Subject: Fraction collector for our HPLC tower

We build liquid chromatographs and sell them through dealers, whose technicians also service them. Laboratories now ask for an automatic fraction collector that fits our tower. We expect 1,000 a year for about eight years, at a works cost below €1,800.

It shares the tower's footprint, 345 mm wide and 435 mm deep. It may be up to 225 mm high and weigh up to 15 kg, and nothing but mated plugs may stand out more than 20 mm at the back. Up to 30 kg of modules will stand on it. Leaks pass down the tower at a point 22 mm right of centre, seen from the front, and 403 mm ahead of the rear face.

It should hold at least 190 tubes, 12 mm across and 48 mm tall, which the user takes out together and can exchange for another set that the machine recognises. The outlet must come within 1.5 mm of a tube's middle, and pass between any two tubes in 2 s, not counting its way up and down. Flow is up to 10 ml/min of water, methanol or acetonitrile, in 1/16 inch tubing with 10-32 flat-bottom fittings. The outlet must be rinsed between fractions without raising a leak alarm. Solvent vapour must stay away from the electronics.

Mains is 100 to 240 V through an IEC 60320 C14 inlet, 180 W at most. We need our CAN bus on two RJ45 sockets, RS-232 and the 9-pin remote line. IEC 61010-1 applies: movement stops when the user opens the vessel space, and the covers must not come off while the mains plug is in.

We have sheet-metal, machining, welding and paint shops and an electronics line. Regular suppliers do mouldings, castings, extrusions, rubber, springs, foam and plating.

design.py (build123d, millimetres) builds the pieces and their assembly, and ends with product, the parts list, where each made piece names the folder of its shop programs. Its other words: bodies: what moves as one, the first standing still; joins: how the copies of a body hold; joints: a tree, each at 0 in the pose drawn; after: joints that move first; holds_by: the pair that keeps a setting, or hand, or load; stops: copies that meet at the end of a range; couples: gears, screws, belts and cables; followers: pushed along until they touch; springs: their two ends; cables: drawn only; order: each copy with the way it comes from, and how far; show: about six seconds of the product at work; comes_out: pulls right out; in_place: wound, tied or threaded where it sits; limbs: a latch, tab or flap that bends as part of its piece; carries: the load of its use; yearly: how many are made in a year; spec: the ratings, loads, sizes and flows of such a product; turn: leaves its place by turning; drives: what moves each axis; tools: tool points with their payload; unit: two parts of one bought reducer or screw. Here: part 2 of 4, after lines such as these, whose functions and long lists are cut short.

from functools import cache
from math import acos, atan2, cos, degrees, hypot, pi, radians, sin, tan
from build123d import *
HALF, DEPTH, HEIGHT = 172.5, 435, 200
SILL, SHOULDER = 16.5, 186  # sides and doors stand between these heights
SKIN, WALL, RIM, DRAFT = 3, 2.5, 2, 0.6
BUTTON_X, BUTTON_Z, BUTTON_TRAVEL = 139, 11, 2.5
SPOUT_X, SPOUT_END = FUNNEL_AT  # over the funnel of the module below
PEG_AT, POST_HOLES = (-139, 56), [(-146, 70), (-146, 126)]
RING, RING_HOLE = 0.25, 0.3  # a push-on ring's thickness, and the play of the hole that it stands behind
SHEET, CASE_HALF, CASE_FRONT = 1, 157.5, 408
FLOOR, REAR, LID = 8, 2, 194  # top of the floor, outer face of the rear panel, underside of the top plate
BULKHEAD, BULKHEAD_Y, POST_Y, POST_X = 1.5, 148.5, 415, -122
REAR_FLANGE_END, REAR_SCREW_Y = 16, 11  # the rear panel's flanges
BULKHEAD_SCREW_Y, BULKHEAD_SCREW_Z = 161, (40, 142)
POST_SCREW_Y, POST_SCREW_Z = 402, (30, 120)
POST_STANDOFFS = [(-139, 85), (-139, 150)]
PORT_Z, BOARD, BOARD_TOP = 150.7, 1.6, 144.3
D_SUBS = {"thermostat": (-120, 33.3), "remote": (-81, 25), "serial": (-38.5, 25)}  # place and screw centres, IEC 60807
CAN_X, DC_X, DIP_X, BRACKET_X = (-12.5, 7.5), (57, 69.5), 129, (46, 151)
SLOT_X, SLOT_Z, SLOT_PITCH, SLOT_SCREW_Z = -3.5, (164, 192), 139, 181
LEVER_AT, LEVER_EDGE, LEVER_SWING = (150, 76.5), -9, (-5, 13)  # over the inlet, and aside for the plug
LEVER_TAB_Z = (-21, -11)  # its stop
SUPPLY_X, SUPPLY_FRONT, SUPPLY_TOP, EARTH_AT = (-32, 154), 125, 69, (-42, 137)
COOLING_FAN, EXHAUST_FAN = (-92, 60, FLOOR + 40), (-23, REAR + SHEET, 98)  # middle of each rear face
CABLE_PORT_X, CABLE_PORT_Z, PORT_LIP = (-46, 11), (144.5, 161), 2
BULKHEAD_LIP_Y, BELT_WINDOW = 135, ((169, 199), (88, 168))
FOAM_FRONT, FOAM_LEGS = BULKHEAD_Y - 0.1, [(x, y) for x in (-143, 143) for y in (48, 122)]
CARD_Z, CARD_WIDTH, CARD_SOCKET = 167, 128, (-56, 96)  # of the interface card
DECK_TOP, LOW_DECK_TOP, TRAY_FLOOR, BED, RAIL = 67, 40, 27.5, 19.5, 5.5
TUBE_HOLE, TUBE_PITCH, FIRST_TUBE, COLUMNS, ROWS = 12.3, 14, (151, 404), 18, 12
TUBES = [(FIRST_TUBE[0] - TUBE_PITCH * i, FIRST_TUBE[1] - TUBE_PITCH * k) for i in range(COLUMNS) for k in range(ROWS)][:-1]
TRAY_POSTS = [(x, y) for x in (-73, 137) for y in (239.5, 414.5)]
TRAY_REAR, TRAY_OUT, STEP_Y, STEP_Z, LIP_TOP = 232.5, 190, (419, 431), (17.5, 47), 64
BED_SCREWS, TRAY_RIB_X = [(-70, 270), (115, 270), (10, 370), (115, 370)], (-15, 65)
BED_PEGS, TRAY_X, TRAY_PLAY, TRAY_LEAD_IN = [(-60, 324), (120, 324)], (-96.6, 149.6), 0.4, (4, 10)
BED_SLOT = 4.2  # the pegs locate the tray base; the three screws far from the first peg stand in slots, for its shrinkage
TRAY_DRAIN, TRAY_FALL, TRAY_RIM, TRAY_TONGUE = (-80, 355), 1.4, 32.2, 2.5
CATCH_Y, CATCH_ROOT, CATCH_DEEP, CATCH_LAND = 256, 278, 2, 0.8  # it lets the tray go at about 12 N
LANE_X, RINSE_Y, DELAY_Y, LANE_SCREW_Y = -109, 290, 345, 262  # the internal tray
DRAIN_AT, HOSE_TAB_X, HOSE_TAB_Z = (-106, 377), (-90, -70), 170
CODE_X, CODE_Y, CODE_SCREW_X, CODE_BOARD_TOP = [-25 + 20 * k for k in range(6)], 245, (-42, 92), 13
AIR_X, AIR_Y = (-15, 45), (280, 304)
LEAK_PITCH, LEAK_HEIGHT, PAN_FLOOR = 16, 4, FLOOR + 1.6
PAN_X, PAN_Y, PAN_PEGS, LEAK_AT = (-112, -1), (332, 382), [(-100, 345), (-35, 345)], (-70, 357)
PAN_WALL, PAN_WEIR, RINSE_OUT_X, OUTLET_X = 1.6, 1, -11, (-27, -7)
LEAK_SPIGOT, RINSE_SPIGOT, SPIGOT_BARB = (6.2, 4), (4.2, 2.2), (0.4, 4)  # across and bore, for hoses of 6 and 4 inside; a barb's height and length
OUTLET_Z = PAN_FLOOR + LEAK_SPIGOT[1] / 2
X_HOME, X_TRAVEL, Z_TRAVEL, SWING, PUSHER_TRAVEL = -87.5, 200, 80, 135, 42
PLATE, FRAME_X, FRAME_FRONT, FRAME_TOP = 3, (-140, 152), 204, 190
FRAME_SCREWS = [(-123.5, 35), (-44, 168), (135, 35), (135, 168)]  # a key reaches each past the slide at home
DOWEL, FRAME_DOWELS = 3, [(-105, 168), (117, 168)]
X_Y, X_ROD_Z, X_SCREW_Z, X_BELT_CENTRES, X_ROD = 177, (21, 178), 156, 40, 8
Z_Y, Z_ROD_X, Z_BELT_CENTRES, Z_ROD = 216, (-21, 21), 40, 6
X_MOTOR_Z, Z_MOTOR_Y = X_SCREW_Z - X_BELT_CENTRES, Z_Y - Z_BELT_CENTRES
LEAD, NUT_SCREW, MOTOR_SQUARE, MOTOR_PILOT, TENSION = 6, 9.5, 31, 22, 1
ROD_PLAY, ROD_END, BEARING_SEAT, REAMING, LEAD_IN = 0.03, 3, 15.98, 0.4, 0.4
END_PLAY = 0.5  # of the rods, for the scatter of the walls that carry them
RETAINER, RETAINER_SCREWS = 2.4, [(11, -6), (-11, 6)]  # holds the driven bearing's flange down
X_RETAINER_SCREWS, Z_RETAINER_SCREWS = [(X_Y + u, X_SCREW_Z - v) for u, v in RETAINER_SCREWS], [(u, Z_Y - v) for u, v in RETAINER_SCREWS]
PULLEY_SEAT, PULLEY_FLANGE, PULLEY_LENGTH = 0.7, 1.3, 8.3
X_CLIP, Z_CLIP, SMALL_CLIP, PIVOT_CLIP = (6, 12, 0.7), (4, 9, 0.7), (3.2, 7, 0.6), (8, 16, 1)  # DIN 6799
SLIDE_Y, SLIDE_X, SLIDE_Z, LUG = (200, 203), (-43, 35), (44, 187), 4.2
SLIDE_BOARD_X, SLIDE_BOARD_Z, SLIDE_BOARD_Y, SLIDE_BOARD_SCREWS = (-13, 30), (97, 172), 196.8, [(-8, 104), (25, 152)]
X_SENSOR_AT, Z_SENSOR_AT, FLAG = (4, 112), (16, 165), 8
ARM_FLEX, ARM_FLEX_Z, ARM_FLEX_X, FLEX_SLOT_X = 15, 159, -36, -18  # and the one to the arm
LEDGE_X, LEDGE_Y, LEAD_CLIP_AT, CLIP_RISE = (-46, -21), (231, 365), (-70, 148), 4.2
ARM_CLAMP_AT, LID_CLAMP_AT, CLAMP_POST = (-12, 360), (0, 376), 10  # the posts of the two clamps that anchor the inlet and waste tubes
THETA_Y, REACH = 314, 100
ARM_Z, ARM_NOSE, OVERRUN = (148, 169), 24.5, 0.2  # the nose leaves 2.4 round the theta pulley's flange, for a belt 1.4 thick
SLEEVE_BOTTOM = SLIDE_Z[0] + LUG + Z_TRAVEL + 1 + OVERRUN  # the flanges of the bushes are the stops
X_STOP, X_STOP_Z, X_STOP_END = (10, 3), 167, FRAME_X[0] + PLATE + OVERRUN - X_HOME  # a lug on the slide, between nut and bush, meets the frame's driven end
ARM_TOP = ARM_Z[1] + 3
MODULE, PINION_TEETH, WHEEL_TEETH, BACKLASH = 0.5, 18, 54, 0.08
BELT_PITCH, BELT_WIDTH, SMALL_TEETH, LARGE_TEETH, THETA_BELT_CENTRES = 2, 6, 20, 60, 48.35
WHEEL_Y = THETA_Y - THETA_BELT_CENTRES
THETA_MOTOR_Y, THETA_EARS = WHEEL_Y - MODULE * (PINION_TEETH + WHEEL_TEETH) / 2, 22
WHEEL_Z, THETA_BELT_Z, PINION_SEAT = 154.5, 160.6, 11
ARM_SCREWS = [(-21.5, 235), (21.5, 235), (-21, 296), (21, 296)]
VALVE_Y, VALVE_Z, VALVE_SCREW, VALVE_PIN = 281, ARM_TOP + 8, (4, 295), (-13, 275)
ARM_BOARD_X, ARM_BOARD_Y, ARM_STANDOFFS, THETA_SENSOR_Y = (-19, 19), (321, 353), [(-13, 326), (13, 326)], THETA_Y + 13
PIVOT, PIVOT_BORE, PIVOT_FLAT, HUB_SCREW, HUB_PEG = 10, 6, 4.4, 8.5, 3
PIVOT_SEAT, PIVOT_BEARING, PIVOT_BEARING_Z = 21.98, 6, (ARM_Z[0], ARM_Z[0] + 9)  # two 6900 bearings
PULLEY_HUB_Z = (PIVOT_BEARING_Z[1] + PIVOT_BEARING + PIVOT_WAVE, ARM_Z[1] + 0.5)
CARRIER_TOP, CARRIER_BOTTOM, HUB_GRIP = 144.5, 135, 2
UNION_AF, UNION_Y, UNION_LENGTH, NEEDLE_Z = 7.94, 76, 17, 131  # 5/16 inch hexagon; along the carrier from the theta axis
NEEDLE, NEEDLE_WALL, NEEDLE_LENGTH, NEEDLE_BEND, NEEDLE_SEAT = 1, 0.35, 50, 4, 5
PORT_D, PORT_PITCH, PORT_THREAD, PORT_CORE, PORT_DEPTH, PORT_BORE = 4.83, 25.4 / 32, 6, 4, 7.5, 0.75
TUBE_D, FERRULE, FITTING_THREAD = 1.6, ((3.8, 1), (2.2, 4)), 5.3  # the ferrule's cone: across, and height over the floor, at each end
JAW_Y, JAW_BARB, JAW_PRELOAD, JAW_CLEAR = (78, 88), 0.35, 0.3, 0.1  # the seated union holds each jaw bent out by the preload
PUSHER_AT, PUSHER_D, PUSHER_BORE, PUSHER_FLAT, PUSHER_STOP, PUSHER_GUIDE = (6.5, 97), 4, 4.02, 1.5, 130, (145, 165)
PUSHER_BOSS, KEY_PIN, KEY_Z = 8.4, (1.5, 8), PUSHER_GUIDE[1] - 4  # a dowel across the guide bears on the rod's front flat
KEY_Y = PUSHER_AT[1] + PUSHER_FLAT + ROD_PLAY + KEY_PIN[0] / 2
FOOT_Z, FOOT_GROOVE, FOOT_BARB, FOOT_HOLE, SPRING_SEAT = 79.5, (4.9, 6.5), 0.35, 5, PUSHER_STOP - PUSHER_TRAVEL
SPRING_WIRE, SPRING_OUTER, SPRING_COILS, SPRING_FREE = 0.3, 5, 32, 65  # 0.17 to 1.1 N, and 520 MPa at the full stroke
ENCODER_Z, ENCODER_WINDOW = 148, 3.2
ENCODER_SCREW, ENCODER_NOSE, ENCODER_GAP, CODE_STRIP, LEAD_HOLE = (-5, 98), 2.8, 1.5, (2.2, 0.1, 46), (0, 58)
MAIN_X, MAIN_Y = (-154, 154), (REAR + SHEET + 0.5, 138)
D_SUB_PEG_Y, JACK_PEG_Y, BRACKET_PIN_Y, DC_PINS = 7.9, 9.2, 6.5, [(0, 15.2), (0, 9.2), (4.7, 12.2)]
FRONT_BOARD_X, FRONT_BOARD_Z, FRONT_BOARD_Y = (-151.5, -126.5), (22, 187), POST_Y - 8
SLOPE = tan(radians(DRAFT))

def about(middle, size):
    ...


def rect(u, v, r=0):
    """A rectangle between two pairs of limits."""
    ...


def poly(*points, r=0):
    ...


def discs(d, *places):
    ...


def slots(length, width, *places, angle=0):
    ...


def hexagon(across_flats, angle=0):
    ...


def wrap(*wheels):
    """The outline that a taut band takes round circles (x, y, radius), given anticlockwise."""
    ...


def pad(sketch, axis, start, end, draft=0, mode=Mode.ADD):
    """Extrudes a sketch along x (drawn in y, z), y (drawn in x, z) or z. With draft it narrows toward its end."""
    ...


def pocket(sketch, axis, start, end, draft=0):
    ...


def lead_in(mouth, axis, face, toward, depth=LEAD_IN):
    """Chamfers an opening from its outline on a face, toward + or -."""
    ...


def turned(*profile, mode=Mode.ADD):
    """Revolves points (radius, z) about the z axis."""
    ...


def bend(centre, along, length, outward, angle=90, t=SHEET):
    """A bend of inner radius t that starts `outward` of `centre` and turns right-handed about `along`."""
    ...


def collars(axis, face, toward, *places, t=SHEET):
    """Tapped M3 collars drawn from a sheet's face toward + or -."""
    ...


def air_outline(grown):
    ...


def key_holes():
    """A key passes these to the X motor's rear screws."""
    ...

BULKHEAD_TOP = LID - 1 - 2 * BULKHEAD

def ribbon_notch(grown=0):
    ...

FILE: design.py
def make_bulkhead():
    """It carries the transport unit, and has a lip along its upper edge. The ribbon is laid into a notch beside the lip."""
    t, lip = BULKHEAD, (-136, 148)
    flat, knee, top = CASE_HALF - SHEET - 2 * t, BULKHEAD_Y + 2 * t, BULKHEAD_TOP
    web = rect(about(0, 2 * flat), (FLOOR, top)) - cable_port(PORT_LIP + 0.3, 3)
    web -= discs(DOWEL + 0.05, FRAME_DOWELS[0]) + slots(DOWEL + 2, DOWEL + 0.05, FRAME_DOWELS[1])
    web -= slots(14, 4, *[(EXHAUST_FAN[0] + 17 * i, EXHAUST_FAN[2] + 7 * k) for i in (-1, 0, 1) for k in range(-3, 4)])
    web -= rect(about(BUTTON_X, 8), (0, 14)) + ribbon_notch()
    flange = rect((knee, 168), (FLOOR + 2, top))
    with BuildPart() as bulkhead:
        pad(web - rect((-HALF, -flat + 4), (0, FLOOR + 2)) - rect((flat - 4, HALF), (0, FLOOR + 2)), "y", BULKHEAD_Y, BULKHEAD_Y + t)
        bend((flat, knee, FLOOR + 2), "+Z", top - FLOOR - 2, "-Y", t=t)
        bend((-flat, knee, top), "-Z", top - FLOOR - 2, "-Y", t=t)
        for side, wall in ((-1, flange - key_holes()), (1, flange)):
            pad(wall, "x", side * (flat + t), side * (flat + 2 * t))
            collars("x", side * (flat + t), -side, *[(BULKHEAD_SCREW_Y, z) for z in BULKHEAD_SCREW_Z], t=t)
        bend((lip[0], BULKHEAD_Y - t, top), "+X", lip[1] - lip[0], "+Y", t=t)
        pad(rect(lip, (BULKHEAD_LIP_Y, BULKHEAD_Y - t)), "z", top + t, top + 2 * t)
        collars("y", BULKHEAD_Y, -1, *FRAME_SCREWS, t=t)
    return bulkhead.part


def make_front_post():
    x0, x1, knee, z = 3 * SHEET - CASE_HALF, POST_X - 2 * SHEET, POST_Y - 2 * SHEET, (SILL + 1, 160)
    with BuildPart() as post:
        face = rect((x0, x1), z) - rect(about(PEG_AT[0], 11), about(PEG_AT[1], 14)) - [rect((-151.5, -147.5), about(height, 10)) for height in (82, 140)]
        pad(face - discs(4.2, *POST_STANDOFFS) - discs(7, *POST_HOLES), "y", POST_Y - SHEET, POST_Y)
        bend((x0, knee, z[0]), "+Z", z[1] - z[0], "+Y")
        bend((x1, knee, z[1]), "-Z", z[1] - z[0], "+Y")
        pad(rect((395, knee), z), "x", x0 - 2 * SHEET, x0 - SHEET)
        pad(rect((386, knee), z), "x", POST_X - SHEET, POST_X)
        collars("x", x0 - SHEET, 1, *[(POST_SCREW_Y, z) for z in POST_SCREW_Z])
    return post.part


def make_slot_cover():
    """Its origin lies under the slot's middle. A lip along the lower edge reaches into the slot."""
    z0, z1 = SLOT_Z
    face = rect(about(0, 152), SLOT_Z, 1)
    for side in (-1, 1):
        face -= rect(about(side * 63, 2.5), (z1 - 1.5, z1)) + rect(about(side * 63, 2.5), (z0, z0 + 2.5))
    with BuildPart() as cover:
        pad(face - rect(about(0, 124), (z0, z0 + 1)), "y", REAR - SHEET, REAR)
        bend((-61.75, REAR + SHEET, z0 + 1), "+X", 123.5, "-Y")
        pad(rect(about(0, 123.5), (REAR + SHEET, 10)), "z", z0 - 1, z0)
        collars("y", REAR - SHEET, -1, *[(x, SLOT_SCREW_Z) for x in about(0, SLOT_PITCH)])  # for screws from inside the chassis
    return cover.part


def slanted_flange(a, b, face, margin, height):
    """A flange turned toward -y from the edge a to b, given in (x, z), of a sheet whose outer face lies at y = face."""
    a, b = (Vector(x, face - SHEET, z) for x, z in (a, b))
    edge = (b - a).normalized()
    start, length = a + edge * margin, (b - a).length - 2 * margin
    bend(start, edge, length, "+Y")
    extrude(Plane(start, x_dir=(-edge.Z, 0, edge.X), z_dir=(0, -1, 0)) * rect((SHEET, 2 * SHEET), (-length, 0)).face(), amount=height)


def make_safety_lever():
    """Its origin is the pivot, on the rear panel. Its wing stands behind the left panel and bars it, until the lever is moved over the empty inlet."""
    ramp, lift, left, right = 3, radians(45), LEVER_EDGE, 5
    knee, way = Vector(0, -2 * SHEET, -4.5), Vector(0, -sin(lift), -cos(lift))
    normal = Vector(0, cos(lift), -sin(lift))
    heel = knee + normal * (3 * SHEET) + way * ramp
    face, top = heel.Y - 2 * SHEET, heel.Z
    ear, wing = ((0, 8), (right, 2.5)), ((right, -26), (right + 2, -26), (14.5, -49), (14, -52))
    with BuildPart() as lever:
        pad(poly((left, knee.Z), (right, knee.Z), *ear[::-1], (left, 8)) - discs(3.1), "y", -SHEET, 0)
        slanted_flange(*ear, -SHEET, 0.5, 1.5)
        bend(knee + Vector(right, 0, 0), "-X", right - left, "+Y", 45)
        extrude(Plane(knee + normal * SHEET, x_dir=(1, 0, 0), z_dir=way) * rect((left, right), (-SHEET, 0)).face(), amount=ramp)
        bend(heel + Vector(left, 0, 0), "+X", right - left, -normal, 45)
        pad(poly((left, top), (right, top), *wing, (6, -53), (6, -58.5), (-1, -58.5), (-1, -29), (-5, -29), (left, -25.5)), "y", face, face + SHEET)
        bend((-1, face - SHEET, -55), "+Z", 22, "+Y")
        pad(discs(26, (face + 5, -44)) & rect((face - 10, face - SHEET), (-55, -33)), "x", -1 - 2 * SHEET, -1 - SHEET)
        bend((left, face + 2 * SHEET, LEVER_TAB_Z[1]), "-Z", LEVER_TAB_Z[1] - LEVER_TAB_Z[0], "-Y")
        pad(rect((face + 2 * SHEET, 3.5), LEVER_TAB_Z), "x", left - 2 * SHEET, left - SHEET)
    return lever.part


def make_lower_foam():  # expanded polypropylene with air ducts
    half, top, under = CASE_HALF - 1.5, BOARD_TOP - BOARD, SUPPLY_TOP
    (cx, cy, cz), (ex, ey, ez) = COOLING_FAN, EXHAUST_FAN
    with BuildPart() as foam:
        plan = rect(about(0, 2 * half), (6.5, FOAM_FRONT), 4) - rect((88, 112), (133, 160), 4) - rect((-110, -85), (135, 160), 4)
        pad(plan, "z", under, top, 1)
        pad(rect((-half, -136), (6.5, FOAM_FRONT), 4), "z", under, FLOOR + 2, 1)
        pad(rect((-half + 4, SUPPLY_X[0] - 2), (cy - 12, cy + 37), 4), "z", under, FLOOR, 1)
        pocket(rect(about(cx, 76), (0, 150)), "z", FLOOR, cz + 36, 1)
        pocket(rect(about(cx, 83), (cy - 1.5, cy + 26.5)), "z", FLOOR, cz + 40, 1)
        pocket(rect(about(ex, 52), about(ez, 48), 3), "y", FOAM_FRONT, ey + 16, 1)  # a closed tunnel, which keeps the vapour off the board
        pocket(rect(about(ex, 50.6), about(ez, 50.6), 3), "y", 6.5, ey + 16, 1)
        pocket(rect(about(ex - 19, 6), (142, 150)), "z", top, ez + 20, 1)  # for the fan's lead
        pocket(rect((-132, 132), (0, 150)), "z", top, top - 5)  # room for the board's leads
        pocket(rect((-HALF, HALF), (0, 30)), "z", top, top - 5)
        for at in ((-104, 124), (-75, 128), (-48, 116), (-16, 128), (16, 92), (86, 124), (114, 124)):  # pads under the board, beside its plugs
            pad(discs(14, at), "z", top - 5, top, 1)
    return foam.part


def make_upper_foam():
    """It lies between the rear panel's flanges and the bulkhead's lip."""
    back = REAR_FLANGE_END + 0.1
    with BuildPart() as foam:
        pad(rect(about(0, 2 * CASE_HALF - 3), (back, BULKHEAD_LIP_Y - 0.1), 4), "z", LID, 172, 1)
        for side in (-1, 1):
            pad(rect(about(SLOT_X + side * (CARD_WIDTH / 2 + 3), 12), (back + 0.5, 72), 2), "z", 172, CARD_Z - 6, 1)
        pocket(rect(about(SLOT_X, CARD_WIDTH - 6), (0, BULKHEAD_Y)), "z", 172, 188, 1)  # tunnel for the interface card
        pocket(rect(about(SLOT_X, CARD_WIDTH + 1.6), about(CARD_Z, 3.2)), "y", back, 72, DRAFT)  # and its guides
        for x, y in FOAM_LEGS:
            pad(rect(about(x, 16), about(y, 16), 3), "z", 172, BOARD_TOP, 1)
    return foam.part


# ================================================================ trays and drains
def catch_nose(play=0):
    """The plan of the detent's nose, with flanks at 45 degrees. The rear flank holds the tray against its stop, so the notch has its play in front."""
    x, tip, (rear, front) = TRAY_X[1] + TRAY_PLAY + 0.5, TRAY_X[1] + TRAY_PLAY - CATCH_DEEP, about(CATCH_Y, CATCH_LAND)
    return poly((x, rear - x + tip), (tip, rear), (tip, front + play), (x, front + play + x - tip))


def make_tray_base():
    """Its rails flare at the front. The right rail ends in a springy finger, the tray's detent; the rear rail holds the tray's tongues down."""
    under, x0, x1, y0, y1 = BED - WALL, -121, 152.5, TRAY_REAR - WALL, 416
    left, right, top, tip = TRAY_X[0] - TRAY_PLAY, TRAY_X[1] + TRAY_PLAY, BED + RAIL, CATCH_Y - 3
    posts = [(x, CODE_Y) for x in CODE_SCREW_X]
    with BuildPart() as base:
        slit = rect((right - 3.2, right), (tip, CATCH_ROOT)) + rect((right - 3.2, x1), (tip - 1.4, tip))
        pad(rect((x0, x1), (y0, y1)) - slit, "z", under, BED)
        rims = discs(15, *[(x, CODE_Y) for x in CODE_X]) + discs(8, *posts) + discs(11, *BED_SCREWS) + air_outline(3)
        runners = [rect(about(x, 4), y, 1) for x in TRAY_RIB_X for y in ((CODE_Y, 335), (375, y1))]
        pocket(rect((-93, 145), (TRAY_REAR + 2, y1 - 3), 3) - rims - runners, "z", BED - 0.8, BED)  # leads a spill to the leak pan
        for rib in (rect((x0, x0 + 2.2), (y0, 400)), rect((x1 - 2.2, x1), (y0, tip - 1.4)), rect((x1 - 2.2, x1), (CATCH_ROOT, 400)), rect((x0, x1), (y0, y0 + 2.2)),
                    rect((x0, x1), about(BED_PEGS[0][1], 2)), rect(about(80, 2), (255, 400)), discs(4.2, *BED_PEGS)):
            pad(rib, "z", under, FLOOR, DRAFT)
        pad(discs(4, *BED_PEGS), "z", FLOOR, FLOOR - SHEET)
        pad(discs(4, *BED_PEGS), "z", FLOOR - SHEET, FLOOR - SHEET - 1.5, 25)
        rails = (rect((x0, x0 + 2), (y0, y1)), poly((left - 2, y0), (left, y0), (left, y1 - 8), (left - 1.2, y1), (left - 2, y1)), rect((x0, x1), (y0, TRAY_REAR)),
                 rect((right, x1), (y0, tip - 1.4)), poly((right, tip), (x1, tip), (x1, y1), (x1 - 0.8, y1), (right, y1 - 8)))
        for rail in rails:
            pad(rail, "z", BED, top, DRAFT)
        pad(catch_nose(), "z", BED - 1.2, top, DRAFT)
        for x in TRAY_RIB_X:
            pocket(rect(about(x, 3.8), (y0 - 1, TRAY_REAR + 1)), "z", FLOOR, BED + TRAY_TONGUE + 0.3, DRAFT)
        pocket(rect(about(BUTTON_X, 8), (y0 - 1, y1)), "z", FLOOR, BUTTON_Z + 2.3)
        pocket(rect((x0 - 1, x0 + 3), (350, 364)), "z", FLOOR, FLOOR + 6)
        pocket(rect((x0 - 1, x0 + 3), (238, 252)), "z", FLOOR, FLOOR + 6)
        pad(discs(11, *BED_SCREWS), "z", under, FLOOR, DRAFT)
        pocket(discs(7, *BED_SCREWS), "z", BED, FLOOR + 2, DRAFT)
        pocket(discs(3.4, BED_SCREWS[0]) + slots(BED_SLOT, 3.4, *BED_SCREWS[1:]), "z", FLOOR, BED)
        pad(discs(5.4, *posts), "z", under, CODE_BOARD_TOP)
        pad(discs(5.4, (LANE_X, LANE_SCREW_Y)), "z", under, 12)
        pocket(discs(1.8, *posts), "z", CODE_BOARD_TOP, BED - 1)
        pocket(discs(1.8, (LANE_X, LANE_SCREW_Y)), "z", 12, BED)
        drains = discs(19, TRAY_DRAIN) + discs(8, (-45, 355)) + slots(17, 8, (DRAIN_AT[0], DRAIN_AT[1] - 3), angle=90)
        pocket(discs(11, *[(x, CODE_Y) for x in CODE_X]) + air_outline(0) + drains, "z", under, BED)
    return base.part


def step_front(x):
    """The hollow stepped front of a tray, open below."""
    pad(rect(x, STEP_Y), "z", *STEP_Z, DRAFT)
    pocket(rect((x[0] + RIM, x[1] - RIM), (STEP_Y[0] + RIM, STEP_Y[1] - RIM)), "z", STEP_Z[0], STEP_Z[1] - RIM, DRAFT)


TRAY_SEAM, TRAY_SLOPE = TRAY_FLOOR - TRAY_FALL - 0.3, ((154.2, TRAY_FLOOR), (157.2, TRAY_RIM), (158.5, TRAY_RIM), (158.5, TRAY_RIM - 1), (154.9, TRAY_FLOOR - RIM))
CODE_MARKS = [(x, CODE_Y) for x in CODE_X[1::2]]

def make_tray():
    """A tub, whose floor falls to a drain over the leak pan. Its rim slopes beside the first column of tubes."""
    (x0, x1), (cut, run), front, low = TRAY_X, TRAY_LEAD_IN, STEP_Y[0] + 1, TRAY_FLOOR - TRAY_FALL
    floor = poly((x0 + 1, low + 0.2), (TRAY_DRAIN[0], low), *TRAY_SLOPE, (TRAY_DRAIN[0], low - RIM), (x0 + 1, low + 0.2 - RIM))
    plan = lambda right, corner: poly((x0, front + 9), (x0, TRAY_REAR + run), (x0 + cut, TRAY_REAR), *corner, (right, front + 9))
    wall = lambda outline, end: (outline - offset(outline, -RIM, kind=Kind.INTERSECTION)) & rect((-HALF, TRAY_SLOPE[2][0]), (0, end))
    skirt, rim = wall(plan(x1, [(x1 - cut, TRAY_REAR), (x1, TRAY_REAR + run)]), 414), wall(plan(HALF, [(HALF, TRAY_REAR)]), front)
    marks = lambda size: [rect(about(x, size), about(y, size), 1) for x, y in CODE_MARKS]
    with BuildPart() as tray:
        step_front((-96, 160))
        pocket(rect((-HALF, HALF), (STEP_Y[0] - 1, STEP_Y[0] + 3)), "z", STEP_Z[0], TRAY_SEAM)
        pad(rect((-95.6, 159.6), (STEP_Y[0] + 0.4, STEP_Y[0] + 2.6)), "z", STEP_Z[1], LIP_TOP, DRAFT)
        pad(floor, "y", TRAY_REAR + 1, front)
        pocket(poly((x0, TRAY_REAR), (x0 + cut + 1, TRAY_REAR), (x0, TRAY_REAR + run * (cut + 1) / cut)), "z", BED, TRAY_RIM)
        pad(rim, "z", TRAY_SEAM, TRAY_RIM, DRAFT)
        pocket(poly(*TRAY_SLOPE[3:], (HALF, TRAY_FLOOR - RIM), (HALF, TRAY_RIM - 1)), "y", TRAY_REAR - 1, TRAY_REAR + RIM + 1)
        pad(skirt, "z", TRAY_SEAM, BED, DRAFT)
        for x in TRAY_RIB_X:
            pad(rect(about(x, 2), (TRAY_REAR + 1, 414)), "z", TRAY_SEAM, BED, DRAFT)
            pad(poly((TRAY_REAR + 1, BED), (TRAY_REAR + 1, BED + TRAY_TONGUE), (TRAY_REAR - 1.5, BED + TRAY_TONGUE), (TRAY_REAR - 2.5, BED + 1.5), (TRAY_REAR - 2.5, BED)), "x", *about(x, 1.8))
        for y in (290, 338):
            pad(rect((x0 + 1, x1 - 1), about(y, 2)), "z", TRAY_SEAM, BED, DRAFT)
        pocket(catch_nose(TRAY_PLAY) + rect((x1 - 3, x1 - 1), about(CATCH_Y + TRAY_PLAY / 2, CATCH_LAND + TRAY_PLAY)), "z", BED, BED + RAIL + 0.2, DRAFT)
        for outside, inside in zip(marks(9.4), marks(5.8)):  # the tray's code: cups whose floors the sensors see
            pad(outside, "z", TRAY_SEAM, BED + 0.6, DRAFT)
            pocket(inside, "z", TRAY_FLOOR, BED + 2.4, DRAFT)
        pad(discs(13, TRAY_DRAIN), "z", TRAY_SEAM, BED + 1, DRAFT)  # a collar, from which the drops fall
        pocket(discs(10, TRAY_DRAIN), "z", BED + 1, TRAY_FLOOR, DRAFT)
        pad(discs(8.9, *TRAY_POSTS), "z", TRAY_SEAM, LOW_DECK_TOP - SHEET, DRAFT)
        for x, y in TRAY_POSTS[::2]:
            pad(rect(about(x, 7.6), (TRAY_REAR + 1, y)), "z", TRAY_SEAM, TRAY_RIM, DRAFT)
        for x, y in TRAY_POSTS[1::2]:
            pad(rect(about(x, 7.6), (y, front)), "z", TRAY_SEAM, LOW_DECK_TOP - SHEET, DRAFT)
        pocket(discs(6.2, *TRAY_POSTS), "z", low - RIM, LOW_DECK_TOP - SHEET - 2, DRAFT)
        pocket(discs(3.4, *TRAY_POSTS), "z", TRAY_SEAM, LOW_DECK_TOP)
    return tray.part


def make_tray_deck():
    with BuildSketch() as plan:
        add(rect((-96, 160), (235.5, 418.5), 3))
        with Locations(*TUBES):
            Circle(TUBE_HOLE / 2, mode=Mode.SUBTRACT)
        with Locations(*TRAY_POSTS):
            Circle(3.4 / 2, mode=Mode.SUBTRACT)
    with BuildPart() as deck:
        pad(plan.sketch, "z", -SHEET, 0)
    return deck.part


POST_LENGTH, POST_D, POST_THREAD = DECK_TOP - SHEET - LOW_DECK_TOP, 6, 7


def make_tray_post():
    with BuildPart() as post:
        pad(discs(POST_D), "z", 0, POST_LENGTH)
        chamfer(post.edges().filter_by(GeomType.CIRCLE), 0.3)
        pocket(discs(2.5), "z", 0, POST_LENGTH)
        pocket(discs(3), "z", 0, POST_THREAD)
        pocket(discs(3), "z", POST_LENGTH - POST_THREAD, POST_LENGTH)
    return post.part


FINGER_NOTCH = (-127, -123), (STEP_Y[1] - 4, STEP_Y[1] + 1)


def make_internal_tray():
    x, top = about(LANE_X, 19.6), STEP_Z[1]
    with BuildPart() as tray:
        step_front((-138, -97))
        pad(rect(x, (TRAY_REAR + 0.5, STEP_Y[0] + 1.5)), "z", BED, top, DRAFT)
        pocket(rect(about(LANE_X, 15.6), (TRAY_REAR + 2.5, STEP_Y[0] - 1)), "z", BED, top - RIM, DRAFT)
        pocket(rect((-HALF, 0), (STEP_Y[0] - 1, STEP_Y[0] + 3)), "z", STEP_Z[0], BED)
        pad(rect((-120, -97.4), (STEP_Y[0] + 0.4, STEP_Y[0] + 2.6)), "z", top, LIP_TOP, DRAFT)
        pocket(rect(*FINGER_NOTCH), "z", top, top - 8, DRAFT)
        well = (LANE_X, LANE_SCREW_Y)
        pad(discs(9.4, well), "z", top - RIM, BED, DRAFT)
        pocket(discs(5.8, well), "z", top, BED + 2, DRAFT)
        pocket(discs(2.4, well), "z", BED, top)
        pad(discs(5.4, (LANE_X, DELAY_Y + 22)), "z", top - RIM, top - 7)
        pocket(discs(1.8, (LANE_X, DELAY_Y + 22)) + discs(8 + RING_HOLE, (LANE_X, RINSE_Y), (LANE_X, DELAY_Y)) + discs(6.5, DRAIN_AT), "z", top - 7, top)
    return tray.part


def make_rinse_funnel():
    """The needle enters it through the seal, to be rinsed and to time the delay."""
    with BuildPart() as funnel:
        turned((0.7, -9), (2, -9), (2.1, -5.5), (3.8, -3.8), (4, -3), (4, 0), (5, 0), (5.2, 15), (6.4, 17), (6.5, 21), (5, 21), (5, 18),
               (3.3, 18), (3, 3), (2.4, -2), (0.8, -4.5))
    return funnel.part


def make_funnel_seal():
    with BuildPart() as seal:
        turned((0.4, 0), (5.4, 0), (5.4, 3), (3.4, 3), (0.4, 1))
    return seal.part


PAN_OUTLETS = [(SPOUT_X, LEAK_SPIGOT), (RINSE_OUT_X, RINSE_SPIGOT)]
RINSE_SOCKET = (TUBE_D - 0.1, 5)  # grips and seals the rinse tube: across and deep


def make_leak_pan():
    """It has two barbed outlets for waste hoses: one drains the pan, and the rinse tube is pushed into the other from within, so that rinses pass the leak sensor dry."""
    top, floor, inner, (barb, ramp) = BED - WALL, PAN_FLOOR, PAN_Y[1] - PAN_WALL, SPIGOT_BARB
    with BuildPart() as pan:
        pad(rect(PAN_X, PAN_Y, 5), "z", top, FLOOR, DRAFT)
        for end in (FLOOR, top):
            pad(rect(OUTLET_X, (inner + 0.5, PAN_Y[1] + 0.6)), "z", OUTLET_Z, end, DRAFT)
        for x, (d, bore) in PAN_OUTLETS:
            pad(discs(d, (x, OUTLET_Z)), "y", PAN_Y[1], SPOUT_END - ramp)
            pad(discs(d + 2 * barb, (x, OUTLET_Z)), "y", SPOUT_END - ramp, SPOUT_END, 7)
        pocket(rect((PAN_X[0] + PAN_WALL, PAN_X[1] - PAN_WALL), (PAN_Y[0] + PAN_WALL, inner), 5 - PAN_WALL), "z", top, floor, DRAFT)
        weir = rect(about(SPOUT_X, 10), (inner - 5, inner + 0.5)) - rect(about(SPOUT_X, 7.6), (inner - 3.8, inner + 1))  # keeps a leak at the sensor's bead
        pad(weir, "z", floor, floor + PAN_WEIR)
        pocket(discs(LEAK_SPIGOT[1], (SPOUT_X, OUTLET_Z)), "y", SPOUT_END, inner - 0.5, DRAFT)
        pocket(discs(RINSE_SPIGOT[1], (RINSE_OUT_X, OUTLET_Z)), "y", SPOUT_END, inner + RINSE_SOCKET[1], DRAFT)
        pocket(discs(RINSE_SOCKET[0], (RINSE_OUT_X, OUTLET_Z)), "y", inner - 0.5, inner + RINSE_SOCKET[1])
        pocket(rect((PAN_X[0] - 1, PAN_X[0] + 2), about(LEAK_AT[1], 4)), "z", top, top - 4.5)
        pad(discs(4, *PAN_PEGS), "z", FLOOR, FLOOR - 2)
        pad(discs(3, *[(x, LEAK_AT[1]) for x in about(LEAK_AT[0], LEAK_PITCH)]), "z", floor, floor + LEAK_HEIGHT + 2)  # for the leak sensor
    return pan.part


def make_air_adapter():
    """The duct from a cooling module below, up through base and chassis. The plug shuts it under trays that aren't cooled."""
    with BuildPart() as duct:
        pad(air_outline(1), "z", FLOOR, BED - WALL, DRAFT)
        pad(air_outline(-0.2), "z", FLOOR - 2, FLOOR)
        pocket(air_outline(-1.5), "z", BED - WALL, FLOOR - 2, DRAFT)
    return duct.part


def make_air_plug():
    with BuildPart() as plug:
        pad(air_outline(-0.25), "z", BED - WALL, BED - 0.2)
        pocket(slots(16, 4, (sum(AIR_X) / 2, AIR_Y[1] - 5)), "z", BED - 1.3, BED)  # for a fingernail
    return plug.part


# ================================================================ transport unit
def cable_port(grown, r):
    return rect((CABLE_PORT_X[0] - grown, CABLE_PORT_X[1] + grown), (CABLE_PORT_Z[0] - grown, CABLE_PORT_Z[1] + grown), r)


DOWEL_SEAT, STEEL_SEAT = DOWEL - 0.02, BEARING_SEAT + 0.01  # steel gives less than the slide's plastic
FRAME_SEATS = [(X_ROD, z) for z in X_ROD_Z] + [(STEEL_SEAT, X_SCREW_Z)]


def make_transport_frame(reamed=True):
    """It hangs on two dowels. Both bearing seats open forward, so that the slide goes in with its screw."""
    x0, x1 = FRAME_X[0] + 2 * PLATE, FRAME_X[1] - 2 * PLATE
    back, z = BULKHEAD_Y + BULKHEAD, (FLOOR + 0.5, FRAME_TOP)
    knee, under = back + 2 * PLATE, 0 if reamed else REAMING
    web = rect((x0, x1), z) - cable_port(0, 4) - rect((-50, 4), (71, 124), 3) - rect(about(BUTTON_X, 8), (0, 14))
    web -= discs(3.4, *FRAME_SCREWS)
    if reamed:
        web -= discs(3, (X_HOME + X_SENSOR_AT[0], X_SENSOR_AT[1])) + discs(DOWEL_SEAT, *FRAME_DOWELS)
    end = rect((knee, FRAME_FRONT), z) - discs(X_ROD - under, *[(X_Y, z) for z in X_ROD_Z])
    end -= discs(STEEL_SEAT - under, (X_Y, X_SCREW_Z)) + rect((X_Y, FRAME_FRONT), about(X_SCREW_Z, 6))
    corners = [(y, z) for y in about(X_Y, MOTOR_SQUARE) for z in about(X_MOTOR_Z, MOTOR_SQUARE)]
    drive_end = end - slots(MOTOR_PILOT + 0.4 + 2 * TENSION, MOTOR_PILOT + 0.4, (X_Y, X_MOTOR_Z), angle=90) - slots(3.4 + 2 * TENSION, 3.4, *corners, angle=90)
    with BuildPart() as frame:
        pad(web, "y", back, back + PLATE)
        bend((x1, knee, z[0]), "+Z", z[1] - z[0], "-Y", t=PLATE)
        bend((x0, knee, z[1]), "-Z", z[1] - z[0], "-Y", t=PLATE)
        pad(drive_end - discs(2.5, *X_RETAINER_SCREWS) if reamed else drive_end, "x", FRAME_X[0], FRAME_X[0] + PLATE)
        pad(end, "x", FRAME_X[1] - PLATE, FRAME_X[1])
        for d, height in FRAME_SEATS if reamed else ():
            for face, toward in zip(FRAME_X, (1, -1)):
                lead_in(discs(d + 2 * LEAD_IN, (X_Y, height)), "x", face, toward)
    return frame.part


X_SPAN, Z_SPAN = FRAME_X[1] - FRAME_X[0], SLIDE_Z[1] - SLIDE_Z[0]


def guide_rod(d, span, clip):
    """A ground rod with an E-clip groove outside each of the two walls that carry it."""
    r, groove, width, tip = (d - ROD_PLAY) / 2, clip[0] / 2, clip[2] + 0.05, span + ROD_END
    with BuildPart() as rod:
        turned((0, -ROD_END), (r - 0.5, -ROD_END), (r, 0.5 - ROD_END), (r, -width), (groove, -width), (groove, 0), (r, 0), (r, span), (groove, span),
               (groove, span + width), (r, span + width), (r, tip - 0.5), (r - 0.5, tip), (0, tip))
    return rod.part


def make_bearing_retainer():
    """Its origin lies on the wall. The driven bearing's flange lies in its recess."""
    (u, v), ear = RETAINER_SCREWS[0], 3.5
    with BuildPart() as retainer:
        pad(wrap((u, v, ear), (0, 0, 11), (-u, -v, ear), (0, 0, 11)), "z", 0, RETAINER)
        pocket(discs(18.2), "z", 0, 1)
        pocket(discs(16) + discs(2.7, *RETAINER_SCREWS), "z", 0, RETAINER)
    return retainer.part


def make_x_rod():
    return guide_rod(X_ROD, X_SPAN + END_PLAY, X_CLIP)


def make_z_rod():
    return guide_rod(Z_ROD, Z_SPAN + END_PLAY, Z_CLIP)


Z_SCREW_SLOT = 8.4
X_BUSH_SEAT, Z_BUSH_SEAT, BUSH_PRESS = 10, 8, 0.04  # H7 seats, which close the wrapped bushes of ISO 3547
NUT_SEAT = 13.5  # a nut finds its place on the screw before it is fixed
X_BUSHES = [(0, X_ROD_Z[1]), (1, X_ROD_Z[1]), (1, X_ROD_Z[0])]  # end of the slide, and height
SHELF_SEATS = [(BEARING_SEAT, 0)] + [(Z_ROD, x) for x in Z_ROD_X]


def make_x_slide(reamed=True):
    (back, front), (left, right), (bottom, top) = SLIDE_Y, SLIDE_X, SLIDE_Z
    low, under = X_ROD_Z[0] - 7.3, 0 if reamed else REAMING
    corners = [(x, y) for x in about(0, MOTOR_SQUARE) for y in about(Z_MOTOR_Y, MOTOR_SQUARE)]
    with BuildPart() as slide:
        pad(poly((left, top), (left, 140), (-32, 70), (-32, bottom), (22, bottom), (28, low), (right, low), (right, top)), "y", back, front)
        for x, z, reach in (((left - 1, left + LUG), (145, top + 1), 163), ((right - LUG, right + 1), (145, top + 1), 163),
                            ((right - LUG, right + 1), (low, bottom + 4), 167), ((right - LUG, right + 1), (bottom, 146), 195)):
            pad(rect(x, z), "y", back, reach, DRAFT)
        for z in ((bottom - 1, bottom + LUG), (top - LUG, top + 1)):
            pad(rect((-32, right + 1), z), "y", front, Z_Y + 12, DRAFT)
        pad(rect((right - 2.5, right + 1), (bottom + 1, top - 1)), "y", front, front + 16, DRAFT)
        pad(rect(about(Z_ROD_X[0] * 1.25, 2.5), (bottom + 1, 138)), "y", front, front + 6, DRAFT)
        for x in Z_ROD_X:  # the arm's upper stops
            pad(rect(about(x * 1.25, 2.5), (ARM_Z[1] + 1 + OVERRUN, top - 1)), "y", front, Z_Y + 5, DRAFT)
        pad(poly((-24, back), (-23.4, 154), (right, 154), (right, back)), "z", bottom, bottom + PLATE)
        for z, lean in ((bottom, 0.5), (bottom + PLATE, -0.5)):  # draft beside the motor's seat
            pocket(poly((back, z), (154, z), (154, z + lean)), "x", 26, right - LUG + 0.6)
        pocket(rect((right, 50), (0, DEPTH)) + rect((-60, left), (0, DEPTH)), "z", 0, HEIGHT)
        pocket(rect((-60, 50), (0, DEPTH)), "z", top, HEIGHT)
        pocket(rect((-60, 50), (front, DEPTH)), "z", bottom - 2, bottom)
        pad(rect(about(X_Y, X_STOP[0]), about(X_STOP_Z, X_STOP[1]), 0.5), "x", left, X_STOP_END, DRAFT)
        pocket(discs(X_BUSH_SEAT - under, *[(X_Y, z) for z in X_ROD_Z]) + discs(10, (X_Y, X_SCREW_Z)), "x", left, right)
        pocket(discs(NUT_SEAT, (X_Y, X_SCREW_Z)) + discs(1.8, *[(y, X_SCREW_Z) for y in about(X_Y, 2 * NUT_SCREW)]), "x", left, left + LUG + 1)
        pocket(discs(BEARING_SEAT - under, (0, Z_Y)) + rect(about(0, Z_SCREW_SLOT), (Z_Y, DEPTH)) + discs(Z_ROD - under, *[(x, Z_Y) for x in Z_ROD_X]), "z", bottom, top)
        pocket(slots(MOTOR_PILOT + 0.4 + 2 * TENSION, MOTOR_PILOT + 0.4, (0, Z_MOTOR_Y), angle=90) + slots(3.4 + 2 * TENSION, 3.4, *corners, angle=90), "z", bottom, bottom + PLATE)
        pocket(discs(1.8, *Z_RETAINER_SCREWS), "z", bottom, bottom + LUG + 1)
        pad(discs(5.4, *SLIDE_BOARD_SCREWS), "y", back, SLIDE_BOARD_Y)
        pocket(discs(1.8, *SLIDE_BOARD_SCREWS) + discs(11, Z_SENSOR_AT) + rect(about(FLEX_SLOT_X, 4), about(ARM_FLEX_Z, ARM_FLEX + 4), 1.5), "y", SLIDE_BOARD_Y, front)
        if reamed:
            for k, z in X_BUSHES:
                lead_in(discs(X_BUSH_SEAT + 2 * LEAD_IN, (X_Y, z)), "x", SLIDE_X[k], 1 - 2 * k)
            for face, toward in zip(SLIDE_Z, (1, -1)):
                for d, x in SHELF_SEATS:
                    lead_in(discs(d + 2 * LEAD_IN, (x, Z_Y)), "z", face, toward)
    return slide.part


def arm_outline(inset=0):
    return wrap((0, Z_Y, 10 - inset), (Z_ROD_X[1], Z_Y, 6.5 - inset), (0, THETA_Y, ARM_NOSE - inset), (Z_ROD_X[0], Z_Y, 6.5 - inset))


WHEEL_PIN, WHEEL_PIN_LENGTH, PIVOT_BOSS = 4, 20, 27


def make_z_arm(reamed=True):
    (bottom, top), rods, axis = ARM_Z, [(x, Z_Y) for x in Z_ROD_X], (0, THETA_Y)
    floor, nut_screws, boss_top = bottom + RIM, [(x, Z_Y) for x in about(0, 2 * NUT_SCREW)], PIVOT_BEARING_Z[1] + PIVOT_BEARING
    flag_x, flag_y = Z_SENSOR_AT[0], SLIDE_Y[1] + 1
    with BuildPart() as arm:
        pad(arm_outline(), "z", top, bottom, DRAFT)
        flag = rect(about(flag_x, FLAG), (flag_y, flag_y + 2)) + rect(about(flag_x, 2), (flag_y, Z_Y - 6))  # for the home sensor
        pad(flag, "z", top, top - 10, DRAFT)
        pocket(arm_outline(RIM), "z", top, floor, DRAFT)
        pad(discs(12.4, *rods), "z", floor, top, DRAFT)
        pad(discs(12.4, *rods), "z", bottom, SLEEVE_BOTTOM, DRAFT)
        pocket(discs(7.3, *rods), "z", SLEEVE_BOTTOM, bottom + 1, DRAFT)
        pocket(discs(7.45, *rods), "z", top, bottom + 1, DRAFT)
        if reamed:
            pocket(discs(Z_BUSH_SEAT, *rods), "z", SLEEVE_BOTTOM, top)
            for face, toward in ((SLEEVE_BOTTOM, 1), (top, -1)):
                lead_in(discs(Z_BUSH_SEAT + 2 * LEAD_IN, *rods), "z", face, toward)
        pad(discs(5.4, *nut_screws), "z", floor, floor + 5)
        pocket(discs(1.8, *nut_screws) + discs(NUT_SEAT, (0, Z_Y)), "z", bottom, top)
        pad(discs(7, *ARM_SCREWS), "z", floor, top, DRAFT)
        for x, y in ARM_SCREWS:
            pad(rect((x, x + (3.6 if x > 0 else -3.6)), about(y, 2)), "z", floor, top, DRAFT)
        pocket(discs(2.45, *ARM_SCREWS), "z", top, top - 9, DRAFT)
        pocket(discs(3.6, *ARM_SCREWS), "z", bottom, top - 10.5, DRAFT)
        pad(slots(9 + 2 * TENSION, 9, (0, WHEEL_Y), angle=90), "z", floor, WHEEL_Z - 0.1, DRAFT)
        pocket(slots(WHEEL_PIN + 0.3 + 2 * TENSION, WHEEL_PIN + 0.3, (0, WHEEL_Y), angle=90), "z", top, floor, DRAFT)  # guides the wheel's pin
        pad(discs(PIVOT_BOSS, axis), "z", floor, boss_top, DRAFT)
        pocket(discs(PIVOT_SEAT - 2.4, axis), "z", bottom, top)
        for z, face, toward in zip(PIVOT_BEARING_Z, (bottom, boss_top), (1, -1)):
            pocket(discs(PIVOT_SEAT - (0 if reamed else REAMING), axis), "z", z, z + PIVOT_BEARING)
            lead_in(discs(PIVOT_SEAT + 2 * LEAD_IN, axis), "z", face, toward, LEAD_IN + REAMING / 2)
    return arm.part


ARM_COVER_TAPS = {3: [(x, THETA_MOTOR_Y) for x in about(0, 2 * THETA_EARS)], 2.5: [VALVE_SCREW]}
ARM_COVER_DRILLED = {2.1: [VALVE_PIN], 4.2: [*ARM_STANDOFFS, ARM_CLAMP_AT]}
ARM_COVER_REAMED = {16.05: (0, THETA_MOTOR_Y), WHEEL_PIN - 0.02: (0, WHEEL_Y)}


def make_arm_cover(drilled=True):
    """It carries the motor and the wheel's pin, and slides on its screws to tension the belt. Its ledge carries the flat cable and the tubes' clamp."""
    plan = (arm_outline() & rect((-30, 30), (Z_Y + 13, DEPTH))) + rect(LEDGE_X, LEDGE_Y, 3) + rect((LEDGE_X[0], ARM_CLAMP_AT[0] + 5), about(ARM_CLAMP_AT[1], 10), 3)
    plan -= discs(PIVOT_CLIP[1] + 1 + 2 * TENSION, (0, THETA_Y)) + rect(about(0, 8.4), (THETA_Y, THETA_SENSOR_Y + 4.2))
    plan -= slots(3.2 + 2 * TENSION, 3.2, *ARM_SCREWS, angle=90) + discs(15.2, (0, THETA_MOTOR_Y))
    with BuildPart() as cover:
        pad(plan, "z", ARM_Z[1], ARM_TOP)
        if drilled:
            for d, places in (*ARM_COVER_TAPS.items(), *ARM_COVER_DRILLED.items()):
                pocket(discs(d, *places), "z", ARM_Z[1], ARM_TOP)
            for d, at in ARM_COVER_REAMED.items():
                pocket(discs(d, at), "z", ARM_Z[1], ARM_TOP)
                lead_in(discs(d + 2 * LEAD_IN, at), "z", ARM_TOP, -1)
    return cover.part


def pulley_radius(teeth):
    return teeth * BELT_PITCH / (2 * pi) - 0.25


GT2_GROOVE = [(0.78, 0), (0.56, 0.48), (0.35, 0.58), (0.14, 0.63), (0.04, 0.68), (0, 0.78)]  # depth, and half the width there


@cache
def pulley_teeth(teeth):
    """GT2 grooves: a round floor, curved flanks and a flared mouth."""
    rim = pulley_radius(teeth)
    with BuildSketch() as groove:
        with BuildLine():
            for side in (-1, 1):
                floor, knee, flank, lip, flare, mouth = [(rim - depth, side * half) for depth, half in GT2_GROOVE]
                ThreePointArc(knee, flank, lip)
                ThreePointArc(lip, flare, mouth)
                Line(mouth, (rim + 1, 0))
            ThreePointArc(knee, floor, (knee[0], -knee[1]))
        make_face()
    with BuildSketch() as s:
        Circle(rim)
        with PolarLocations(0, teeth):
            add(groove.sketch, mode=Mode.SUBTRACT)
    return s.sketch


def gear_teeth(teeth, turn):
    """Involute teeth at 20 degrees; one points at the angle `turn`."""
    pitch, pressure = MODULE * teeth / 2, radians(20)
    base, tip, root = pitch * cos(pressure), pitch + MODULE, pitch - 1.25 * MODULE
    involute = lambda a: tan(a) - a
    half = lambda r: (pi * MODULE / 2 - BACKLASH) / (2 * pitch) + involute(pressure) - involute(acos(min(base / r, 1)))
    with BuildSketch() as s:
        with BuildLine():
            for k in range(teeth):
                at = lambda r, side, k=k: Vector(r, 0).rotate(Axis.Z, turn + 360 * k / teeth + side * degrees(half(r)))
                ThreePointArc(at(root, -1), at(pitch, -1), at(tip, -1))
                Line(at(tip, -1), at(tip, 1))
                ThreePointArc(at(tip, 1), at(pitch, 1), at(root, 1))
                Line(at(root, 1), at(root, -1, k + 1))
        make_face()
    return s.sketch


def d_bore(d, flat, z, mouths):
    """A bore with a flat. Its round has a lead-in at the mouths; the flat's end butts on the shaft's shoulder."""
    section = lambda across: discs(across) - rect((flat, d), (-d, d))
    pocket(section(d), "z", *z)
    for k in mouths:
        lead_in(section(d + 0.6), "z", z[k], 1 - 2 * k, 0.3)


SHAFT_BORE = (4.91, 1.98)  # pressed on a 5 mm shaft with a flat


def make_pulley():
    """One flange: of a pair, one is turned round, and between them they keep the belt on."""
    with BuildPart() as pulley:
        turned((0, 0), (4, 0), (4, 0.3), (7.5, 0.3), (7.5, 1), (6.5, PULLEY_FLANGE), (0, PULLEY_FLANGE))
        pad(pulley_teeth(SMALL_TEETH), "z", PULLEY_FLANGE, PULLEY_LENGTH)
        d_bore(*SHAFT_BORE, (0, PULLEY_LENGTH), (0, 1))
    return pulley.part


def make_pinion():
    with BuildPart() as pinion:
        pad(gear_teeth(PINION_TEETH, 0), "z", 0, 7)
        d_bore(*SHAFT_BORE, (0, 7), (0,))
    return pinion.part


WHEEL_BORE, WHEEL_HEIGHT = WHEEL_PIN + 0.06, THETA_BELT_Z + BELT_WIDTH + 1.5 - WHEEL_Z


def make_theta_wheel(drilled=True):
    """The gear wheel and the small pulley in one."""
    face = THETA_BELT_Z - WHEEL_Z - 0.3
    with BuildPart() as wheel:
        pad(gear_teeth(WHEEL_TEETH, -90 + 180 / WHEEL_TEETH), "z", 0, face)
        pocket(discs(22) - discs(8), "z", 0, face - 2)
        pad(pulley_teeth(SMALL_TEETH), "z", face, WHEEL_HEIGHT)
        pocket(discs(WHEEL_BORE - 0.3), "z", WHEEL_HEIGHT, 0, DRAFT)
        if drilled:
            pocket(discs(WHEEL_BORE), "z", 0, WHEEL_HEIGHT)
            lead_in(discs(WHEEL_BORE + 2 * LEAD_IN), "z", WHEEL_HEIGHT, -1)
    return wheel.part


VANE_TOP = ARM_Z[1] - 1


def make_theta_pulley():
    """Its flange keeps the belt down. Half of its web is raised as a vane, so the home sensor always knows on which side the carrier stands."""
    rim, (low, high), web = pulley_radius(LARGE_TEETH), PULLEY_HUB_Z, 1.5
    inside = discs(2 * rim - 5)
    with BuildPart() as pulley:
        pad(pulley_teeth(LARGE_TEETH) - inside, "z", THETA_BELT_Z - 0.6, VANE_TOP - 1)
        pad(discs(2 * rim + 2.4) - inside, "z", VANE_TOP - 1, VANE_TOP)
        pad(inside & rect((-rim, 0), (-rim, rim)), "z", low, low + web)
        pad(inside & rect((0, web), (-rim, rim)), "z", low, VANE_TOP)
        pad(inside & rect((0, rim), (-rim, rim)), "z", VANE_TOP - web, VANE_TOP)
        pad(discs(14), "z", low, high)
        d_bore(PIVOT - 0.09, PIVOT_FLAT - 0.02, PULLEY_HUB_Z, (0,))
    return pulley.part


PIVOT_SPIGOT, PIVOT_FLANGE, PIVOT_SHOULDER = (8.8, 2), (23, 3), (12.4, 3.5)  # across and high
PIVOT_FLAT_FROM, PIVOT_GROOVE, PIVOT_TOP = (z - CARRIER_TOP for z in (*PULLEY_HUB_Z, ARM_TOP))
HUB_SCREWS, HUB_PEGS = [(0, -HUB_SCREW), (0, HUB_SCREW)], [(-HUB_SCREW, 0), (HUB_SCREW, 0)]


def make_pivot():
    """Its origin lies on the carrier's deck."""
    r, bore, groove = PIVOT / 2, PIVOT_BORE / 2, PIVOT_CLIP[0] / 2
    (spigot, under), (flange, rim), (shoulder, step) = ((d / 2, z) for d, z in (PIVOT_SPIGOT, PIVOT_FLANGE, PIVOT_SHOULDER))
    with BuildPart() as pivot:
        turned((bore, -under), (spigot - 0.35, -under), (spigot, 0.35 - under), (spigot, 0), (flange, 0), (flange, rim), (shoulder, rim), (shoulder, step), (r, step),
               (r, PIVOT_GROOVE), (groove, PIVOT_GROOVE), (groove, PIVOT_GROOVE + 1.05), (r, PIVOT_GROOVE + 1.05), (r, PIVOT_TOP - 0.4), (r - 0.4, PIVOT_TOP), (bore, PIVOT_TOP))
        pocket(rect((PIVOT_FLAT, 6), (-5, 5)), "z", PIVOT_FLAT_FROM, PIVOT_TOP)
        pocket(discs(3, *HUB_SCREWS) + discs(HUB_PEG, *HUB_PEGS), "z", 0, rim)
        lead_in(discs(HUB_PEG + 2 * LEAD_IN, *HUB_PEGS), "z", 0, 1)
    return pivot.part


KEY_X, KEY_SEAT = PUSHER_AT[0] - PUSHER_BOSS / 2, KEY_PIN[0] - 0.03


def carrier_outline(inset=0):
    return wrap((0, 0, 14 - inset), (0, REACH - 6.5, 12 - inset))

def make_carrier(drilled=True):
    """Its origin lies on the theta axis. Two jaws click over the needle's union, and their ramps of 45 degrees press it up into two vees, which keep the needle plumb.
    A saddle backs the needle's knee, and a tower guides the pusher."""
    deck, flat = CARRIER_TOP - WALL, UNION_AF / 2
    cheek, nose = flat + JAW_CLEAR, flat - JAW_PRELOAD - JAW_BARB
    corner, crest, front = NEEDLE_Z - flat * tan(radians(30)), NEEDLE_Z + flat / cos(radians(30)), UNION_Y + UNION_LENGTH
    eave, ribs = 2 * NEEDLE_Z - corner, ((UNION_Y - 1.5, UNION_Y + 0.8), (front - 0.8, front + 1.5))
    with BuildPart() as carrier:
        pad(carrier_outline(), "z", CARRIER_BOTTOM, CARRIER_TOP, DRAFT)
        fillet(carrier.faces().sort_by(Axis.Z)[-1].edges(), 1)
        pocket(carrier_outline(RIM), "z", CARRIER_BOTTOM, deck, DRAFT)
        for y in (22, 44):  # ribs that clip the needle tube
            pad(rect(about(0, 25), about(y, 1.5)), "z", CARRIER_BOTTOM + 1, deck)
            pocket(rect(about(-1.5, 1.7), about(y, 2)) + rect(about(2.5, 2.1), about(y, 2)), "z", CARRIER_BOTTOM, deck - 2)
        pad(rect(about(0, 23), ribs[0]) + rect(about(0, 12), ribs[1]), "z", crest + 0.05, deck)
        pad(rect(about(0, 8), (UNION_Y - 1.5, UNION_Y - 0.05)) + rect(about(0, 8), (front + 0.05, front + 1.5)), "z", NEEDLE_Z + 3.6, deck)
        for y in ribs:  # the vees
            for side in (-1, 1):
                pad(poly((0, crest), (side * flat, eave), (side * (flat + 1), eave), (side * (flat + 1.5), crest + 1), (0, crest + 1)), "y", *y)
        pocket(poly((-cheek, corner), (cheek, corner), (cheek + 0.17, CARRIER_TOP), (-cheek - 0.17, CARRIER_TOP)), "y", *JAW_Y)
        for side in (-1, 1):
            barb = corner - JAW_BARB
            jaw = [(cheek + 0.17, CARRIER_TOP), (cheek, barb + cheek - nose), (nose, barb), (nose, barb - 0.4), (flat + 0.3, barb - 2.4),
                   (cheek + 1.4, barb - 2.4), (cheek + 1.8, deck), (cheek + 1.8, CARRIER_TOP)]
            pad(poly(*[(side * x, z) for x, z in jaw]), "y", *JAW_Y)
        for y, inward in zip(JAW_Y, (1, -1)):  # draft on the jaws' ends
            pocket(poly((y, deck), (y, deck - 17), (y + inward * 17 * SLOPE, deck - 17)), "x", -6, 6)
        pad(rect(about(0, 2.4), (front + 0.3, REACH + 4)), "z", deck, NEEDLE_Z - 3, DRAFT)
        pocket(rect((front - 6, REACH + NEEDLE / 2), (NEEDLE_Z - 20, NEEDLE_Z + NEEDLE / 2), NEEDLE_BEND + NEEDLE / 2), "x", -2, 2)
        pad(discs(PUSHER_BOSS, PUSHER_AT), "z", deck, PUSHER_STOP, DRAFT)
        pad(discs(PUSHER_BOSS, PUSHER_AT) + rect((KEY_X, PUSHER_AT[0] + 1.5), (PUSHER_AT[1], KEY_Y + 2.7)), "z", CARRIER_TOP - 1.5, PUSHER_GUIDE[1], DRAFT)
        pocket(discs(SPRING_OUTER + 0.8, PUSHER_AT), "z", PUSHER_STOP, PUSHER_GUIDE[0], DRAFT)
        pocket(discs(PUSHER_D - 0.2, PUSHER_AT), "z", *PUSHER_GUIDE[::-1], DRAFT)
        if drilled:
            pocket(discs(PUSHER_BORE, PUSHER_AT), "z", *PUSHER_GUIDE)
            pocket(discs(KEY_SEAT, (KEY_Y, KEY_Z)), "x", *about(PUSHER_AT[0], PUSHER_BOSS))
            pocket(discs(ENCODER_WINDOW, (PUSHER_AT[0], ENCODER_Z)), "y", PUSHER_AT[1] - PUSHER_BOSS / 2, PUSHER_AT[1])
        pad(discs(5.4, ENCODER_SCREW), "z", deck, deck - 4)
        pocket(discs(1.8, ENCODER_SCREW) + discs(6.5, LEAD_HOLE) + discs(9) + discs(3.4, *HUB_SCREWS), "z", PUSHER_STOP, CARRIER_TOP)
        pocket(discs(6, *HUB_SCREWS), "z", deck, CARRIER_TOP - HUB_GRIP)
        pad(discs(HUB_PEG - 0.03, *HUB_PEGS), "z", CARRIER_TOP, CARRIER_TOP + 2.5)  # they key it to the pivot
    return carrier.part


def make_needle():
    """Its origin lies at the tip."""
    knee, start = NEEDLE_LENGTH - NEEDLE_BEND, UNION_Y + UNION_LENGTH - NEEDLE_SEAT - REACH
    with BuildPart() as needle:
        with BuildLine(Plane.YZ):
            Line((0, 0), (0, knee))
            RadiusArc((0, knee), (-NEEDLE_BEND, NEEDLE_LENGTH), -NEEDLE_BEND)
            Line((-NEEDLE_BEND, NEEDLE_LENGTH), (start, NEEDLE_LENGTH))
        with BuildSketch():
            Circle(NEEDLE / 2)
            Circle(NEEDLE / 2 - NEEDLE_WALL, mode=Mode.SUBTRACT)
        sweep()
    return needle.part


UNION_SEAT = NEEDLE + 0.05


@cache
def tube_port():
    with BuildPart() as port:
        pad(discs(PORT_D), "z", 0, -PORT_THREAD)
        pad(discs(PORT_CORE), "z", 0, -PORT_DEPTH)
        pad(discs(PORT_BORE), "z", 0, -PORT_DEPTH - 2)
    return port.part


def make_needle_union():
    """Its origin lies at the port for the finger-tight fitting."""
    with BuildPart() as union:
        pad(hexagon(UNION_AF), "z", -UNION_LENGTH, 0)
        add(tube_port(), mode=Mode.SUBTRACT)
        pocket(discs(UNION_SEAT), "z", -UNION_LENGTH, NEEDLE_SEAT - UNION_LENGTH)
        pocket(discs(PORT_BORE), "z", -UNION_LENGTH, 0)
    return union.part


PUSHER_LENGTH, PUSHER_GROOVE = PUSHER_GUIDE[1] + 2.5 - FOOT_Z, SMALL_CLIP[2] + 0.05
PUSHER_GROOVES = [FOOT_GROOVE] + [(z - FOOT_Z, z - FOOT_Z + PUSHER_GROOVE) for z in (SPRING_SEAT - PUSHER_GROOVE, PUSHER_GUIDE[1])]
KEY_FLAT_FROM = KEY_Z - PUSHER_TRAVEL - 2 - FOOT_Z


def make_pusher_rod():
    """Its grooves take the foot's barb and two E-clips. The rear flat carries the code strip and keys the foot; the front flat runs on the guide's dowel."""
    d = PUSHER_D - ROD_PLAY
    with BuildPart() as rod:
        pad(discs(d), "z", 0, PUSHER_LENGTH)
        chamfer(rod.edges().filter_by(GeomType.CIRCLE), LEAD_IN)
        for z in PUSHER_GROOVES:
            pocket(discs(d + 1) - discs(SMALL_CLIP[0]), "z", *z)
        pocket(rect((-d, d), (-d, -PUSHER_FLAT)), "z", 0, PUSHER_LENGTH)
        pocket(rect((-d, d), (PUSHER_FLAT, d)), "z", KEY_FLAT_FROM, PUSHER_LENGTH)
    return rod.part


def make_pusher_spring():
    with BuildPart() as spring:
        pad(discs(SPRING_OUTER) - discs(SPRING_OUTER - 2 * SPRING_WIRE), "z", 0, PUSHER_GUIDE[0] - SPRING_SEAT)
    return spring.part


def make_plate_adapter():
    """The pusher's foot: it rests on the vessel, and the needle passes through it with 2 mm of air all round. Its socket butts on the rod's lower clip, and a springy arm
    clicks into the groove; 13 N pull it off. Its origin lies under the needle."""
    x, y = PUSHER_AT[0], PUSHER_AT[1] - REACH
    r, ease, (low, high), top = PUSHER_D / 2 + 0.02, 0.06, FOOT_GROOVE, SPRING_SEAT - SMALL_CLIP[2] - FOOT_Z
    bore, window = discs(2 * (r + ease), (x, y)) & rect(about(x, 6), (y - PUSHER_FLAT - 0.03 - ease, y + 3)), rect((x, x + r + ease), about(y, 3.1))
    arm = poly((x + r + ease, RIM), (x + r, low), (x + r - FOOT_BARB, low + FOOT_BARB), (x + r - FOOT_BARB, high - 0.6), (x + r, high), (x + r + 0.95, high), (x + r + 1.05, RIM))
    with BuildPart() as foot:
        pad(wrap((0, 0, 6), (x, y, 4)), "z", 0, RIM)
        pad(discs(7, (x, y)) & rect((x - 4, x + 0.8), about(y, 8)), "z", RIM, top, DRAFT)
        pocket(bore + window, "z", 0, RIM)
        pocket(bore, "z", top, RIM, DRAFT)
        pocket(window, "z", top, RIM, DRAFT)
        pad(arm, "y", *about(y, 3))
        pocket(discs(FOOT_HOLE), "z", 0, RIM)
    return foot.part


# ================================================================ boards
def bare_board(x, y, holes, d=3.2):
    with BuildPart() as board:
        pad(rect(x, y) - discs(d, *holes), "z", 0, BOARD)
    return board.part


CODE_BOARD_X, CODE_BOARD_Y = (-68, 97), about(CODE_Y, 20)


def make_main_board():
    pegs = [(x, D_SUB_PEG_Y) for place in D_SUBS.values() for x in about(*place)] + [(x, JACK_PEG_Y) for middle in CAN_X for x in about(middle, 11.43)]
    legs = [(x + across, y) for x in DC_X for across, y in DC_PINS] + [(x, BRACKET_PIN_Y) for x in BRACKET_X]
    with BuildPart() as board:
        pad(rect(MAIN_X, MAIN_Y) - discs(3.2, *pegs) - discs(1.5, *legs), "z", 0, BOARD)
    return board.part


def make_front_board():
    return bare_board(FRONT_BOARD_X, FRONT_BOARD_Z, POST_STANDOFFS)
